Laboratories that grow small batches of living cells need a vented culture flask: a clear, sterile, single-use vessel with a screw cap. The cells settle on a flat floor under 2.5 to 4 mL of medium and spend days in a humid incubator at 37 °C. They need fresh gas all that time, and neither microbes nor liquid may pass.

The flask lies flat in use, often in a stack that must not slide apart, and is viewed from below through an inverted microscope. For filling it stands unaided on its rear end, mouth up. Users load and empty it by pipette or by pouring, write on it, wipe the outside with 70% ethanol, and throw it away. Nothing that harms cells may touch the medium.

It is a cheap consumable, used by the thousand, so cost matters a great deal. Volume is 2,000,000 a year.

| Need | Target or limit |
|---|---|
| Flat growth area | 12.5 cm², within 5% |
| Growth surface above microscope stage | 2 mm at most |
| Growth surface, water contact angle | under 45° |
| Size lying flat, capped | within 95 x 50 x 32 mm |
| Mass, empty | 18 g at most |
| Volume marks, read upright | to 25 mL; within 5% from 5 mL up |
| Pipettes | 10 mm barrel passes; tip reaches the floor's rear corners |
| Fill lying flat | 8 mL stays off the closure |
| Cap | off in under 3 turns; closes leak-tight at 0.5 N m or less |
| Overtightened cap | survives 1.4 N m |
| Thumb on the upper face | 50 N |
| Writing space | 1.5 cm² on each of two sides |
| Temperature | 4 to 60 °C |
| Sterility level | 10⁻⁶ |

# The design

**A flat floor and a closed vessel**

The floor is the product; everything else keeps it clean, wet and supplied with gas. It has to be flat, even and clear, which decides how the vessel is made. Blow moulding would give body and neck in one cheap piece, but the floor's thickness would wander, and I couldn't treat its inside in the open. So I injection mould an open tray with the neck on it, and close it with a flat lid.

Both are medical polystyrene: clear, cheap, stiff, and tolerant of gamma sterilising. Polycarbonate is tougher, but nothing here pays for it. Bare polystyrene is too water-repellent for cells to hold, so the floor gets a vacuum gas plasma treatment, to a contact angle of 18 to 38°, while the tray is open.

The flat floor is 34.8 mm wide and 36.9 mm long. Less its rounded edges, that leaves about 12.3 cm². It is 1.3 mm thick and stands on a 0.5 mm bead that keeps the window off the bench, so the cells sit 1.8 mm above the stage.

Upright, 25 mL should stay where the section is constant, so that the marks are evenly spaced. The room is 22.1 mm deep and on average 36.7 mm wide, which makes 1 mL rise 1.23 mm. The 25 mL mark is then 34.7 mm above the rear end, below the shoulders and the ramp.

**Keeping medium away from the cap**

Eight millilitres lying flat stand about 5.3 mm deep, at 7.1 mm above the bench. A level neck with its axis at 14.6 mm would have its bore's floor at about 7.0 mm, and medium would run out to the closure. I can't simply lift it: the neck is 17.5 mm across, so its top is already at 23.4 mm, and the lid lies at 23.9 mm. Tilting the neck up by 8° lifts the bore's floor to 8.8 mm at the mouth. A tilt of 20° would pour and pipette more easily, but the cap's skirt would lean back into the lid. A neck 2 mm longer would clear it, and the capped flask would then be about 32 mm high, with nothing left under the limit.

The pipette wants the neck short. In a bore 20.5 mm long, a 10 mm barrel, 10.3 mm across the slant, can lean only (15.1 - 10.3) / 20.5 = 0.23. Its tip then gets 2.3 + 51 x 0.23, about 14 mm, off the neck's axis, and the floor's rear corners lie 18 mm off; the taper doesn't help, as it is past the bore by then. So I keep the bore to 15.3 mm. The barrel, now 10.45 mm across the slant, leans (15.1 - 10.45) / 15.3 = 0.30, and the middle of its tip gets 2.2 + 51 x 0.30, about 17.5 mm, off the axis. The last 0.5 mm is less than half the tip's own width. The cap's skirt reaches only 8.5 mm below the rim, enough for the thread, and clears the lid's edge by about 1.0 mm.

A 21° ramp joins the growth floor to the bore and ends about 0.2 mm below the bore's floor. It drains drops back, and with the 30° shoulders it funnels medium out when the flask is tipped.

**Getting the tray out of its mould**

A slide must form the bore. Running it at 8° to an upright tray means an angled slide; I prefer to lay the tray tilted in the mould, so that a plain slide runs square to the opening. The price is in the rear wall. The side walls have 5° of draft, but a 5° rear wall would be undercut by 3° in the tilted mould. It therefore leans 9°, which leaves 1°. It leans about the middle of the room, so the volume marks hold.

The corner between the flange and the neck's upper half would trap steel. A 22 mm wide collar fills it. Solid, it would be a thick lump that sinks, so I hollow it from inside as a bay of the culture space, with a floor that drains back.

The drafted rear wall and the flange would also make the flask lean when stood up. Two thin fins bring the low side out to the same plane as the lid's edge, giving a base about 20 mm deep.

**Closing the lid without glue**

Solvent or adhesive could leave traces that harm cells, so the lid is welded ultrasonically. A tongue 0.6 mm wide drops into a 0.8 mm groove in the flange, and a ridge on its tip melts down by 0.25 mm. The groove has room for the melt.

The lid is 1.5 mm thick. With 50 N from a thumb 10 mm across, and its edge taken as simply supported over a 38.6 mm span, the stress is 3 x 50 / (2π x 1.5²) x 3.0, about 32 MPa. Polystyrene breaks at around 45 MPa. Going to 2 mm for lid and walls alike would add some 5 g and break the mass limit.

A low rim on the lid takes the foot of the next flask with 0.3 mm of play a side at its base. Stacked flasks sit 25.4 mm apart, and the canted caps, 23.6 mm measured vertically, clear each other.

**A cap that is tight and still breathes**

A cap left half a turn loose would pass gas, and microbes with it. I want it always tight, with a filter in its top: a bought 11 mm disc of water-repellent PTFE with 0.2 µm pores on a polyethylene backing. The cap is HDPE so that the disc's backing welds straight to it; polypropylene wouldn't bond to that backing and stands gamma rays less well.

Six openings between spokes give about 22 mm² through the deck. A chamber 0.3 mm high and 8 mm across lets the disc breathe over that whole width even if a drop covers one opening. The disc is welded on a 1.5 mm land outside the chamber. The deck lies 3.1 mm down in a recess, away from fingers and bench.

A liner would be one more piece and would have to be cut away round the vent. Instead a plug lip, 0.7 mm thick, carries a 15.5 mm bead into a 15.2 mm bore. The squeeze is 0.15 mm a side, about 2% strain, easy for HDPE. The bead ends 4 mm down, so at 3 mm a turn it bites over the last turn and a third, before the neck's rim meets the deck as a firm stop. The thread is 20 x 3 mm and round, and comes free in two turns. Its lead angle is 2.9°, so friction holds it.

At 1.4 N m, the lip takes perhaps 0.2. With friction of 0.2 at thread and rim, the rest becomes 1200 / (9.5 x 0.25 + 8.3 x 0.2), about 300 N along the axis. The worst place is the deck beside the recess wall: 5.8 N/mm on a 1.1 mm arm, over a 1.55 mm section, gives about 16 MPa, against a yield of some 25 MPa.

**Making and putting together**

At two million a year the tray, lid and cap are all injection moulded. Tray and lid are gated at the edge, away from the windows. The cap is filled from four points on its plain band so that the lip stays round, and a pin inside the lip draws first so that the bead can give way as the core unscrews.

The tray is treated while open, the lid welded on, and the flask leak-tested through its neck. Separately the disc is welded into the cap. The cap is screwed on to a set torque, and the flasks are bagged in tens and irradiated.

**Check against the brief**

- Growth area: met, about 12.3 cm².
- Growth surface above stage: met, 1.8 mm.
- Contact angle: called for at 18 to 38°; to be tested.
- Size: met, 76.8 x 44.4 x 28.4 mm.
- Mass: met, 15 g.
- Marks: met as drawn, read at the middle of the line. At 5 mL the 5% is only 0.3 mm of height, less than a mark's 0.5 mm width, so moulded trays are to be tested.
- Pipettes: a 10 mm barrel passes the 14.9 mm bore. Reach into the rear corners: not shown, as only the tip's own width makes up the last 0.5 mm; to be tested, and the bore widened if it falls short.
- 8 mL lying flat: met. It does wet the root of the bore, but stays about 1.3 mm below the cap's lip.
- Cap turns: met, two.
- Closing torque and tightness: I expect 0.45 N m, close to the limit; to be tested.
- Overtightening: holds by calculation, but only down to a friction of about 0.12, where the deck would yield. To be tested, since it rests on assumed friction; if it fails, the deck must be thicker.
- Thumb: the lid's middle holds by calculation, at about 1.4 times. The weld, which the bowing lid pries on, has still to be worked out and tested.
- Writing space: met, about 1.9 cm² of frosting on each shoulder.
- Temperature: rated for 4 to 60 °C; the seal at both ends of the range is to be tested. Polystyrene can't be autoclaved, which single use allows.
- Sterility: specified at 10⁻⁶; to be tested.
- Microbes and liquid: not shown. Gamma rays weaken PTFE, so the disc and its weld are to be tested after irradiation, and the membrane changed if they leak.
- Harm to cells: not shown; the irradiated flask needs a cytotoxicity test.
- Ethanol wipe: to be tested, as it can craze polystyrene where moulding or welding left stress.
- Standing on its end: met. Empty or full, it balances 13 to 16 mm from the foot's plane, and the base runs from 4 to 24 mm.
- Gas supply and stacking: to be tested. Only weight holds a stack down.
- Cost: not costed. Material, moulding, disc and irradiation must be priced before release.

The spot I trust least is the neck under the thread's crest, about 2.4 mm thick against 1.3 mm in the walls. If it sinks, it does so at the sealing band. The sink has to be worked out against the bead's 0.15 mm squeeze before the mould is cut; if it's too much, the thread must be shallower.

design.py (build123d, millimetres) builds the pieces and their assembly, and ends with product, the parts list, where each made piece names the folder of its shop programs. Its other words: bodies: what moves as one, the first standing still; joins: how the copies of a body hold; joints: a tree, each at 0 in the pose drawn; holds_by: the pair that keeps a setting, or hand, or load; stops: copies that meet at the end of a range; order: each copy with the way it comes from, and how far; show: about six seconds of the product at work; comes_out: pulls right out; yearly: how many are made in a year; spec: the ratings, loads, sizes and flows of such a product.

FILE: design.py
"""Canted neck vented culture flask, 12.5 cm2, 25 mL, standing on its rear end."""
import math

from build123d import *


def tan(degrees):
    return math.tan(math.radians(degrees))


# Tray and lid are drawn lying flat: x across, y from the rear end to the neck, z up from the foot.
LENGTH, WIDTH, CORNER_R = 60.1, 44.4, 6  # outline of the lid; insets count from it
KNEE_Y, SHOULDER_ANGLE, BROW = 42, 30, 0.7  # the lid is longer by the brow at the neck
TRAY_H, DRAFT = 23.9, 5
# The tray leaves its mould square to the neck,
# and the rear wall and the collar's face lean by the cant and their own draft
CANT, LEAST_DRAFT = 8, 1
WALL = 1.3
FLANGE_T, FLANGE_W = 1.4, 1.7
EDGE_R, BLEND_R, FLOOR_R = 0.3, 0.35, 0.5  # outside edges, inside corners, floor and neck root
FOOT_H, FOOT_W = 0.5, 0.7  # bead round the floor, which runs on as the skirt
RAMP_Y, RAMP_ANGLE, RAMP_R = 42.5, 21, 1  # leads from the growth floor up to the bore
FIN_X, FIN_T, FIN_TOE_T, FIN_Z, FIN_R = 15.5, 1.4, 0.9, 2, 2  # one each side
COLLAR_Y, COLLAR_W, COLLAR_DRAFT = 59.8, 22, 3
COLLAR_T, BAY_FLOOR, BAY_R = 1.5, 0.9, 1.5  # the collar is hollow: a bay of the room, inside the weld
EJECTOR_D, EJECTOR_DEPTH, EJECTOR_YS = 3, 0.1, (18, 36)
MARKS_ML = (2, 5, 10, 15, 20, 25)
MARK_Z, MARK_LONG, MARK_SHORT, MARK_RUN_OUT = 13.5, 12.5, 9.5, 2.5
MARK_W, MARK_DEPTH, MARK_FLOOR, MARK_SKEW = 0.5, 0.15, 0.05, 0.15  # one flank is gentle, to leave the mould
PATCH = [(3, 5), (14.5, 7), (15, 23), (2, 23)]  # along the shoulder from the knee, and up from the foot
PATCH_T = 0.15

NECK_Y, NECK_Z, NECK_D, NECK_L = 57, 14.6, 17.5, 14  # short, so that a pipette can lean to the rear corners
BORE_D, BORE_DRAFT = 15.1, 0.5  # at the middle of the neck
MOUTH_LEAD, MOUTH_FLARE = 0.7, 0.25  # lead-in for lip and pipette
THREAD_D, PITCH, TURNS = 20, 3, 2
THREAD_START, THREAD_RISE = 0.5, 0.7  # the rim is plain, under the thread's root, so the cap starts freely

LID_T, LID_DRAFT, RIM_H, RIM_W, RIM_TIP, STACK_PLAY = 1.5, 2, 0.8, 1.2, 0.9, 0.3
WELD_INSET = 2.1
GROOVE = (0.8, 0.5, 0.6)  # mouth, depth and floor of the groove that takes tongue and melt
TONGUE = (0.6, 0.4, 0.5)  # root, height and tip of the tongue that locates the lid
RIDGE = (0.4, 0.35, 0.05)  # root, height and crest of the energy director on the tongue
# The weld melts the ridge down by 0.25; it is drawn as moulded, so far into the groove's floor

CAP_D, CAP_H, BAND_H, CAP_DRAFT = 23.4, 13, 1.6, 0.75
RIBS, RIB_H, RIB_R, RIB_TIP_R, RIB_END = 80, 0.3, 0.4, 0.3, 0.6
RECESS_D, CAP_EDGE_R = 19.5, 0.6
RECESS_DEPTH, DECK_T, GUIDE_D = 3.1, 1.4, 20.4
LIP_D, LIP_BORE, LIP_TIP = 15.1, 13.7, 0.5  # plug lip, free in the neck at its root
SEAL_DEPTH, SEAL_W, SEAL_SQUEEZE, SEAL_LEAD = 4, 0.8, 0.15, 0.8  # the bead near its tip, which seals in the bore
VENTS, VENT_D, HUB_D, SPOKE_W = 6, 7.5, 3.5, 1
CHAMBER_D, CHAMBER_H = 8, 0.3  # lets the whole membrane breathe
MEMBRANE_D, MEMBRANE_T = 11, 0.15  # die-cut disc, small enough to keep the sealing die off the lip

LEAN = CANT + LEAST_DRAFT
FLANGE_Z, FLOOR_Z = TRAY_H - FLANGE_T, FOOT_H + WALL
MID_Z = (FLOOR_Z + TRAY_H) / 2
BAY_Y = COLLAR_Y - FLANGE_T * tan(LEAN) - COLLAR_T  # the bay's end, in the flange's face
DECK_Z = CAP_H - RECESS_DEPTH - DECK_T  # underside of the cap's deck
LIP_TIP_Z = DECK_Z - SEAL_DEPTH - SEAL_LEAD
THREAD_END = THREAD_START + THREAD_RISE + TURNS * PITCH  # below the rim
NECK = Plane((0, NECK_Y, NECK_Z), x_dir=(1, 0, 0), z_dir=(0, 1, tan(CANT)))
NECK_AXIS = Axis(NECK.origin, NECK.z_dir)
NECK_SPLIT = Plane(NECK.origin, x_dir=(1, 0, 0), z_dir=-NECK.y_dir)
COLLAR_FACE = Plane((0, COLLAR_Y, FLANGE_Z), x_dir=(1, 0, 0), z_dir=(0, 1, tan(LEAN)))
RAMP = Plane((0, RAMP_Y, FLOOR_Z), x_dir=(1, 0, 0), z_dir=(0, -tan(RAMP_ANGLE), 1))


def down(z):
    """The level plane at z, facing down."""
    return Plane((0, 0, z), x_dir=(-1, 0, 0), z_dir=(0, 0, -1))


def wall_inset(z):
    """How far the tray's outer face lies inside the outline at height z."""
    return FLANGE_W + (FLANGE_Z - z) * tan(DRAFT)


def rear_shift(z):
    """How much further in the rear wall lies at height z; it leans about the middle of the room."""
    return (MID_Z - z) * (tan(LEAN) - tan(DRAFT))


def bore_r(depth):
    """The bore's radius so far below the rim."""
    return BORE_D / 2 + (NECK_L / 2 - depth) * tan(BORE_DRAFT)


def outline(inset=0, rear=0, end=LENGTH - BROW):
    """The six-sided plan with round corners, from y = rear to end, less an inset all round."""
    front = WIDTH / 2 - (end - KNEE_Y) * tan(SHOULDER_ANGLE)
    side = [(WIDTH / 2, rear), (WIDTH / 2, KNEE_Y), (front, end)]
    with BuildSketch() as plan:
        Polygon(*side, *[(-x, y) for x, y in reversed(side)], align=None)
        fillet(plan.vertices(), CORNER_R)
        if inset:
            offset(amount=-inset)
    return plan.sketch


def ring(plane, inset, width, height, tip, **ends):
    """A ridge that follows the outline; inset is its middle, width its root and tip its crest."""
    taper = math.degrees(math.atan((width - tip) / 2 / height))
    with BuildPart() as ridge:
        with BuildSketch(plane):
            add(outline(inset - width / 2, **ends))
        extrude(amount=height, taper=taper)
        with BuildSketch(Plane(plane.offset(height).origin, x_dir=-plane.x_dir, z_dir=-plane.z_dir)):
            add(outline(inset + tip / 2, **ends))
        extrude(amount=height, taper=taper, mode=Mode.SUBTRACT)
    return ridge.part


def weld_ring(z, section):
    """A ring that hangs from height z along the weld, over the walls and round the collar's bay."""
    return ring(down(z), WELD_INSET, *section, rear=rear_shift(TRAY_H), end=BAY_Y + COLLAR_T / 2 + WELD_INSET)


def walls(low, high, wall=0):
    """The solid within the drafted walls' outer face, or their inner one."""
    with BuildPart() as solid:
        for z in (low, high):
            with BuildSketch(Plane.XY.offset(z)):
                add(outline(wall_inset(z) + wall, rear_shift(z)))
        loft(ruled=True)
    return solid.part


def over_floor(under=0):
    """All that lies over floor and ramp, or over a face so far under them."""
    with BuildPart() as above:
        with Locations((0, 0, FLOOR_Z - under)):
            Box(2 * WIDTH, 2 * LENGTH, TRAY_H, align=(Align.CENTER, Align.CENTER, Align.MIN))
        split(bisect_by=RAMP.offset(-under))
        fillet(above.edges().group_by(Axis.Z)[0].sort_by(Axis.Y)[-1], RAMP_R + under)
    return above.part


def room():
    """The space inside the tray: over floor and ramp, and the bay in the collar."""
    with BuildPart() as space:
        add(walls(FOOT_H, TRAY_H, WALL))
        add(over_floor(), mode=Mode.INTERSECT)
        fillet(space.edges(Select.NEW), FLOOR_R)
        with BuildPart() as bay:
            for depth in (0, TRAY_H - NECK_Z + WALL):
                with BuildSketch(down(TRAY_H - depth)):
                    with Locations((0, BAY_Y + depth * tan(CANT - LEAST_DRAFT))):
                        width = COLLAR_W - 2 * (WALL + depth * tan(COLLAR_DRAFT))
                        RectangleRounded(width, CORNER_R, BAY_R, align=(Align.CENTER, Align.MAX))
            loft(ruled=True)
            # Its floor drains into the room
            split(bisect_by=Plane(NECK_SPLIT.offset(BAY_FLOOR).origin, z_dir=(0, -tan(CANT + DRAFT), 1)))
            fillet(bay.faces().sort_by(Axis.Z)[0].edges(), FLOOR_R)
    return space.part


def underside():
    """The hollow under floor and ramp, inside foot and skirt."""
    with BuildPart() as hollow:
        for z in (0, NECK_Z / 2):
            with BuildSketch(Plane.XY.offset(z)):
                with Locations((0, -z * tan(CANT))):
                    add(outline(wall_inset(0) + FOOT_W + z * tan(LEAST_DRAFT), rear_shift(0)))
        loft(ruled=True)
        add(over_floor(WALL), mode=Mode.SUBTRACT)
        fillet(hollow.edges(Select.NEW), EDGE_R)
    return hollow.part


def collar_bar():
    """The collar's section, from the neck's middle to the flange's face, run on along the neck."""
    low, half = NECK_Z - 1, COLLAR_W / 2
    side = [(half - (FLANGE_Z - low) * tan(COLLAR_DRAFT), low), (half, FLANGE_Z), (half - FLANGE_T * tan(LEAN), TRAY_H)]
    with BuildPart() as bar:
        with BuildSketch(Plane.XZ.offset(CORNER_R - LENGTH)):
            Polygon(*side, *[(-x, z) for x, z in reversed(side)], align=None)
        extrude(amount=-2 * CORNER_R)
        split(bisect_by=NECK_SPLIT)
    return bar.part


def bore():
    """The neck's straight passage, with a lead-in at the mouth."""
    depth = NECK_L + 4
    with BuildPart() as passage:
        with BuildSketch(NECK_SPLIT):
            Polygon((0, NECK_L - depth), (bore_r(depth), NECK_L - depth), (bore_r(MOUTH_LEAD), NECK_L - MOUTH_LEAD),
                    (bore_r(0) + MOUTH_FLARE, NECK_L), (0, NECK_L), align=None)
        revolve(axis=NECK_AXIS)
    return passage.part


def flange_hollows():
    """The weld groove and the four ejector marks in the flange's face."""
    with BuildPart() as hollows:
        add(weld_ring(TRAY_H, GROOVE))
        with BuildSketch(down(TRAY_H)):
            with Locations([(x, y) for x in (-WIDTH / 2, WIDTH / 2) for y in EJECTOR_YS]):
                Circle(EJECTOR_D / 2)
        extrude(amount=EJECTOR_DEPTH, taper=LEAN)
    return hollows.part


def level(ml):
    """The y at which the upright flask holds so many millilitres."""
    inset = wall_inset(MID_Z) + WALL
    depth, corners = TRAY_H - FLOOR_Z, (2 - math.pi / 2) * (CORNER_R - inset) ** 2
    return inset + (1000 * ml / depth + corners) / (WIDTH - 2 * inset)


def wall_plane(angle):
    """The outer face of the side wall (0) or shoulder: x along it from the knee, y up from the foot."""
    knee = Vector(WIDTH / 2 - wall_inset(0), KNEE_Y - wall_inset(0) * tan(SHOULDER_ANGLE / 2))
    out = Vector(1, 0, -tan(DRAFT)).rotate(Axis.Z, angle)
    return Plane(knee, x_dir=Vector(0, 1, 0).rotate(Axis.Z, angle), z_dir=out)


def make_tray():
    side, shoulder = wall_plane(0), wall_plane(SHOULDER_ANGLE)
    with BuildPart() as tray:
        # Body and flange
        add(walls(0, FLANGE_Z))
        fillet(tray.edges().group_by(Axis.Z)[0], EDGE_R)
        for up in (0, FLANGE_T):
            back = up * (tan(LEAN) - tan(LEAST_DRAFT))
            with BuildSketch(Plane.XY.offset(FLANGE_Z + up)):
                with Locations((0, -back)):
                    add(outline(up * tan(LEAST_DRAFT), back, COLLAR_Y))
        loft(ruled=True)
        fillet(tray.faces().filter_by(Plane.XY).sort_by(Axis.Z)[1].inner_wires()[0].edges(), BLEND_R)

        # Collar between the flange and the neck's middle, blended into the neck
        with BuildPart() as collar:
            with BuildSketch(COLLAR_FACE):
                Rectangle(WIDTH, WIDTH)
            extrude(amount=-2 * CORNER_R)
            with BuildSketch(NECK):
                Circle(NECK_D / 2)
            extrude(amount=CORNER_R)
            fillet(collar.edges(Select.NEW), FLOOR_R)
            add(collar_bar(), mode=Mode.INTERSECT)

        # Neck, with its thread at the major diameter
        r, crest, top, end = NECK_D / 2, THREAD_D / 2, NECK_L - THREAD_START, NECK_L - THREAD_END
        with BuildSketch(NECK_SPLIT):
            Polygon((0, -3), (r, -3), (r, end - THREAD_RISE), (crest, end), (crest, top - THREAD_RISE),
                    (r, top), (r, NECK_L), (0, NECK_L), align=None)
        revolve(axis=NECK_AXIS)
        fillet(tray.edges(Select.NEW).filter_by_position(Axis.Z, 0, NECK_Z - 0.2), FLOOR_R)

        # Fins on which the flask stands upright
        with BuildPart() as fin:
            for z, thickness in ((FLANGE_Z, FIN_T), (FIN_Z, FIN_TOE_T)):
                with BuildSketch(Plane.XY.offset(z)):
                    with Locations((FIN_X, 0)):
                        Rectangle(thickness, wall_inset(0) + WALL, align=(Align.CENTER, Align.MIN))
            loft()
            fillet(fin.edges().group_by(Axis.Z)[0].sort_by(Axis.Y)[0], FIN_R)
            mirror(about=Plane.YZ)

        # Frosted writing patches on the shoulders
        with BuildPart():
            with BuildSketch(shoulder.offset(-PATCH_T)):
                Polygon(*PATCH, align=None)
            extrude(amount=2 * PATCH_T, taper=45)
            mirror(about=Plane.YZ)

        for hollow in (room(), underside(), bore(), flange_hollows()):
            add(hollow, mode=Mode.SUBTRACT)

        # Volume marks on both side walls, long and short in turn; they run out toward the floor
        with BuildPart(mode=Mode.SUBTRACT):
            for i, ml in enumerate(MARKS_ML):
                length = MARK_LONG if i % 2 else MARK_SHORT
                for depth, width, skew, short in ((0, MARK_W, 0, 0), (MARK_DEPTH, MARK_FLOOR, MARK_SKEW, MARK_RUN_OUT)):
                    with BuildSketch(side.offset(-depth)):
                        with Locations((level(ml) - side.origin.Y - skew, MARK_Z + short / 2)):
                            Rectangle(width, length - short)
                loft()
            mirror(about=Plane.YZ)
    return tray.part


def make_lid():
    with BuildPart() as lid:
        with BuildSketch():
            add(outline(end=LENGTH))
        extrude(amount=LID_T, taper=LID_DRAFT)
        fillet(lid.edges().group_by(Axis.Z)[-1], EDGE_R)
        # Stacking rim: the foot of a like flask stands inside it
        add(ring(Plane.XY.offset(LID_T), wall_inset(0) - STACK_PLAY - RIM_W / 2, RIM_W, RIM_H, RIM_TIP, rear=rear_shift(0)))
        fillet(lid.edges().group_by(Axis.Z)[-1], EDGE_R)
        land, window = lid.faces().filter_by(Plane.XY).group_by(Axis.Z)[1].sort_by(SortBy.AREA)
        fillet(land.inner_wires()[0].edges() + window.edges(), BLEND_R)
        # Locating tongue and weld ridge
        add(weld_ring(0, TONGUE))
        add(weld_ring(-TONGUE[1], RIDGE))
    return lid.part


def cap_hollow():
    """The space inside the cap under its deck: guide bore, thread, and the gaps round the plug lip."""
    seal, seal_z = bore_r(SEAL_DEPTH) + SEAL_SQUEEZE, DECK_Z - SEAL_DEPTH
    tip_r, thread_z = LIP_BORE / 2 + 0.05, DECK_Z - THREAD_END
    with BuildPart() as hollow:
        with BuildSketch(Plane.XZ) as section:
            Polygon((0, 0), (GUIDE_D / 2 + 0.3, 0), (GUIDE_D / 2, 0.5), (GUIDE_D / 2 - 0.05, thread_z - 0.3),
                    (THREAD_D / 2, thread_z), (THREAD_D / 2, DECK_Z),
                    (seal + 0.05, DECK_Z), (LIP_D / 2, DECK_Z - SEAL_LEAD), (LIP_D / 2, seal_z + SEAL_W + SEAL_LEAD),
                    (seal + SEAL_W * tan(BORE_DRAFT), seal_z + SEAL_W), (seal, seal_z),
                    (tip_r + LIP_TIP, LIP_TIP_Z), (tip_r, LIP_TIP_Z), (LIP_BORE / 2, DECK_Z),
                    (CHAMBER_D / 2, DECK_Z), (CHAMBER_D / 2, DECK_Z + CHAMBER_H), (0, DECK_Z + CHAMBER_H), align=None)
            corners = section.vertices().group_by(Axis.Y)[-2].sort_by(Axis.X)
            fillet([corners[1], corners[-1]], BLEND_R)
        revolve(axis=Axis.Z)
    return hollow.part


def make_cap():
    root = CAP_D / 2 - RIB_H - 0.05
    with BuildPart() as cap:
        # Plain band and skirt
        with BuildSketch():
            Circle(CAP_D / 2)
        extrude(amount=BAND_H, taper=CAP_DRAFT)
        with BuildSketch(Plane.XY.offset(BAND_H)):
            Circle(root)
        extrude(amount=CAP_H - BAND_H, taper=CAP_DRAFT)
        # Recess over the vent
        with BuildSketch(down(CAP_H)):
            Circle(RECESS_D / 2)
        extrude(amount=RECESS_DEPTH, taper=3, mode=Mode.SUBTRACT)
        fillet(cap.faces().filter_by(Plane.XY).sort_by(Axis.Z)[-2].edges(), CAP_EDGE_R)
        fillet(cap.edges().group_by(Axis.Z)[-1].sort_by(SortBy.RADIUS)[-1], CAP_EDGE_R)
        fillet(cap.edges().group_by(Axis.Z)[-1].sort_by(SortBy.RADIUS)[0], EDGE_R)
        # Grip ribs, which run out below the top edge
        with BuildPart(mode=Mode.PRIVATE) as rib:
            length = CAP_H - RIB_END - BAND_H / 2
            Cone(RIB_R, RIB_TIP_R, length, align=(Align.CENTER, Align.CENTER, Align.MIN))
            fillet(rib.edges().sort_by(Axis.Z)[-1], 0.8 * RIB_TIP_R)
        with PolarLocations(root + RIB_H - RIB_R, RIBS):
            with Locations(Location((0, 0, BAND_H / 2), (0, -CAP_DRAFT, 0))):
                add(rib.part)
        add(cap_hollow(), mode=Mode.SUBTRACT)
        # Vent openings between spokes
        with BuildSketch(Plane.XY.offset(DECK_Z)):
            Circle(VENT_D / 2)
            Circle(HUB_D / 2, mode=Mode.SUBTRACT)
            with PolarLocations(VENT_D / 4, VENTS):
                Rectangle(VENT_D / 2 + 1, SPOKE_W, mode=Mode.SUBTRACT)
        extrude(amount=DECK_T, mode=Mode.SUBTRACT)
    return cap.part


def make_membrane():
    with BuildPart() as membrane:
        Cylinder(MEMBRANE_D / 2, MEMBRANE_T, align=(Align.CENTER, Align.CENTER, Align.MAX))
    return membrane.part


UPRIGHT = Location(Plane.YZ)  # on its rear end, the lid toward +x
MOUTH = UPRIGHT * Location(NECK.offset(NECK_L))

if __name__ == "__main__":
    assembly = Compound(children=[
        UPRIGHT * make_tray(),  # Tray-1
        UPRIGHT * Location((0, 0, TRAY_H)) * make_lid(),  # Lid-1
        MOUTH * Location((0, 0, -DECK_Z)) * make_cap(),  # Cap-1
        MOUTH * make_membrane(),  # Membrane-1
    ])


def at_mouth(x, y, z):
    return list((MOUTH * Location((x, y, z))).position)


TREATMENT = "growth floor treated in vacuum gas plasma to a water contact angle of 18 to 38 degrees, before the lid is welded on"
STERILE = "capped, bagged in tens and gamma irradiated to a sterility level of 1e-6"
AXIS = list(Plane(MOUTH).z_dir)
OPEN = 360 * TURNS
UNSEALED = round(360 * SEAL_DEPTH / PITCH)  # the lip's bead has left the bore
NECK_THREAD = {"male": True, "d": THREAD_D, "pitch": PITCH,
               "from": list(NECK.offset(NECK_L - THREAD_START).origin),
               "to": list(NECK.offset(NECK_L - THREAD_END - THREAD_RISE).origin)}  # its groove runs out at both ends
CAP_THREAD = {"male": False, "d": THREAD_D, "pitch": PITCH,
              "from": [0, 0, DECK_Z - THREAD_END], "to": [0, 0, DECK_Z - THREAD_END + TURNS * PITCH]}
GRIP = at_mouth(CAP_D / 2 - RIB_H, 0, CAP_H / 2 - DECK_Z)
SIDE = [MARK_Z, wall_inset(MARK_Z) - WIDTH / 2, KNEE_Y / 2]

product = {
    "name": "Canted neck vented culture flask, 12.5 cm2",
    "yearly": 2000000,
    "pieces": {
        "Tray": {"folder": "tray", "material": "PS medical", "finish": "clear", "threads": [NECK_THREAD],
                 "treatment": TREATMENT},
        "Lid": {"folder": "lid", "material": "PS medical", "finish": "clear"},
        "Cap": {"folder": "cap", "material": "HDPE", "finish": "#0c9be0 plastic", "threads": [CAP_THREAD]},
        "Membrane": {"bought": f"hydrophobic vent membrane disc {MEMBRANE_D} mm, 0.2 um, PTFE on HDPE backing",
                     "material": "PTFE", "finish": "white plastic", "grams": 0.01},
    },
    "bodies": {"flask": ["Tray-1", "Lid-1"], "cap": ["Cap-1", "Membrane-1"]},
    "joins": [["Lid-1", "Tray-1", "weld"],  # ultrasonic
              ["Membrane-1", "Cap-1", "weld"]],  # heat-sealed round its edge, by its HDPE backing
    "joints": [{"name": "cap", "type": "screw", "on": "flask", "moves": "cap", "at": at_mouth(0, 0, 0), "axis": AXIS,
                "pitch": PITCH, "range": [0, OPEN], "comes_out": True, "holds_by": ["Cap-1", "Tray-1"]}],  # by lip and rim
    "stops": [{"joint": "cap", "at": 0, "between": ["Cap-1", "Tray-1"]}],
    "order": [
        {"put": ["Tray-1"]},  # plasma treated while it is open
        {"put": ["Lid-1"], "from": [1, 0, 0], "travel": 10},
        {"group": "vent cap", "steps": [
            {"put": ["Cap-1"]},
            {"put": ["Membrane-1"], "from": [-v for v in AXIS], "travel": 20}]},
        {"put": ["@vent cap"], "from": AXIS, "travel": 20},  # screwed on for the last two turns
    ],
    "show": [{"move": {"cap": OPEN}, "seconds": 2.5}, {"move": {"cap": OPEN}, "seconds": 1},
             {"move": {"cap": 0}, "seconds": 2.5}],
    "spec": {
        "size": [28.4, 44.4, 76.8], "grams": 15, "mates": [],
        "flows": [{"of": "water", "bar": 0, "in": at_mouth(0, 0, -SEAL_DEPTH - 2), "out": [MARK_Z, 0, level(5)], "bore": 14}],
        "wetted": ["Tray-1", "Lid-1", "Cap-1", "Membrane-1"], "range_c": [4, 60], "sterile": STERILE,
        "meets": ["water", "ethanol"],  # 70% ethanol only wipes the outside
        "loads": [{"joint": "cap", "newton_metres": 1.4},  # an overtightened cap
                  {"on": "Lid-1", "newtons": 50, "way": [-1, 0, 0], "at": [TRAY_H + LID_T, 0, LENGTH / 2]}],  # a hard thumb
        "acts": [
            {"act": "lift", "mate": "bench", "from": 0, "to": 50, "grip": "Tray-1", "at": SIDE,
             "by": ["weight"], "source": "worked", "curve": [[0, 0.15], [50, 0.15]]},
            {"act": "screw cap open", "joint": "cap", "from": 0, "to": OPEN, "grip": "Cap-1", "at": GRIP,
             "hold": "Tray-1", "by": [["Cap-1", "Tray-1"]], "source": "worked",
             "curve": [[0, 0], [3, 300], [15, 240], [UNSEALED - 90, 150], [UNSEALED, 5], [OPEN, 3]]},
            {"act": "lift the freed cap off", "mate": "neck", "from": 0, "to": 15, "grip": "Cap-1", "at": GRIP,
             "hold": "Tray-1", "by": ["weight"], "source": "worked", "curve": [[0, 0.02], [15, 0.02]]},
            {"act": "pipette in and out of the open neck", "mate": "serological pipette", "from": 0, "to": 70,
             "grip": "Tray-1", "at": SIDE, "by": ["nothing: it clears the bore"], "source": "worked",
             "curve": [[0, 0], [70, 0]]},
            {"act": "screw cap close", "joint": "cap", "from": OPEN, "to": 0, "grip": "Cap-1", "at": GRIP,
             "hold": "Tray-1", "by": [["Cap-1", "Tray-1"]], "source": "worked",
             "curve": [[OPEN, 3], [UNSEALED, 5], [UNSEALED - 90, 150], [10, 250], [0, 450]]},
            # The flask is first turned 90 degrees, lid up; the curve is its last drop into the rim
            {"act": "lay flat and stack", "mate": "like flask", "from": 0, "to": RIM_H, "grip": "Tray-1", "at": SIDE,
             "by": ["weight"], "source": "worked", "curve": [[0, -0.15], [RIM_H, -0.15]]},
        ],
    },
}
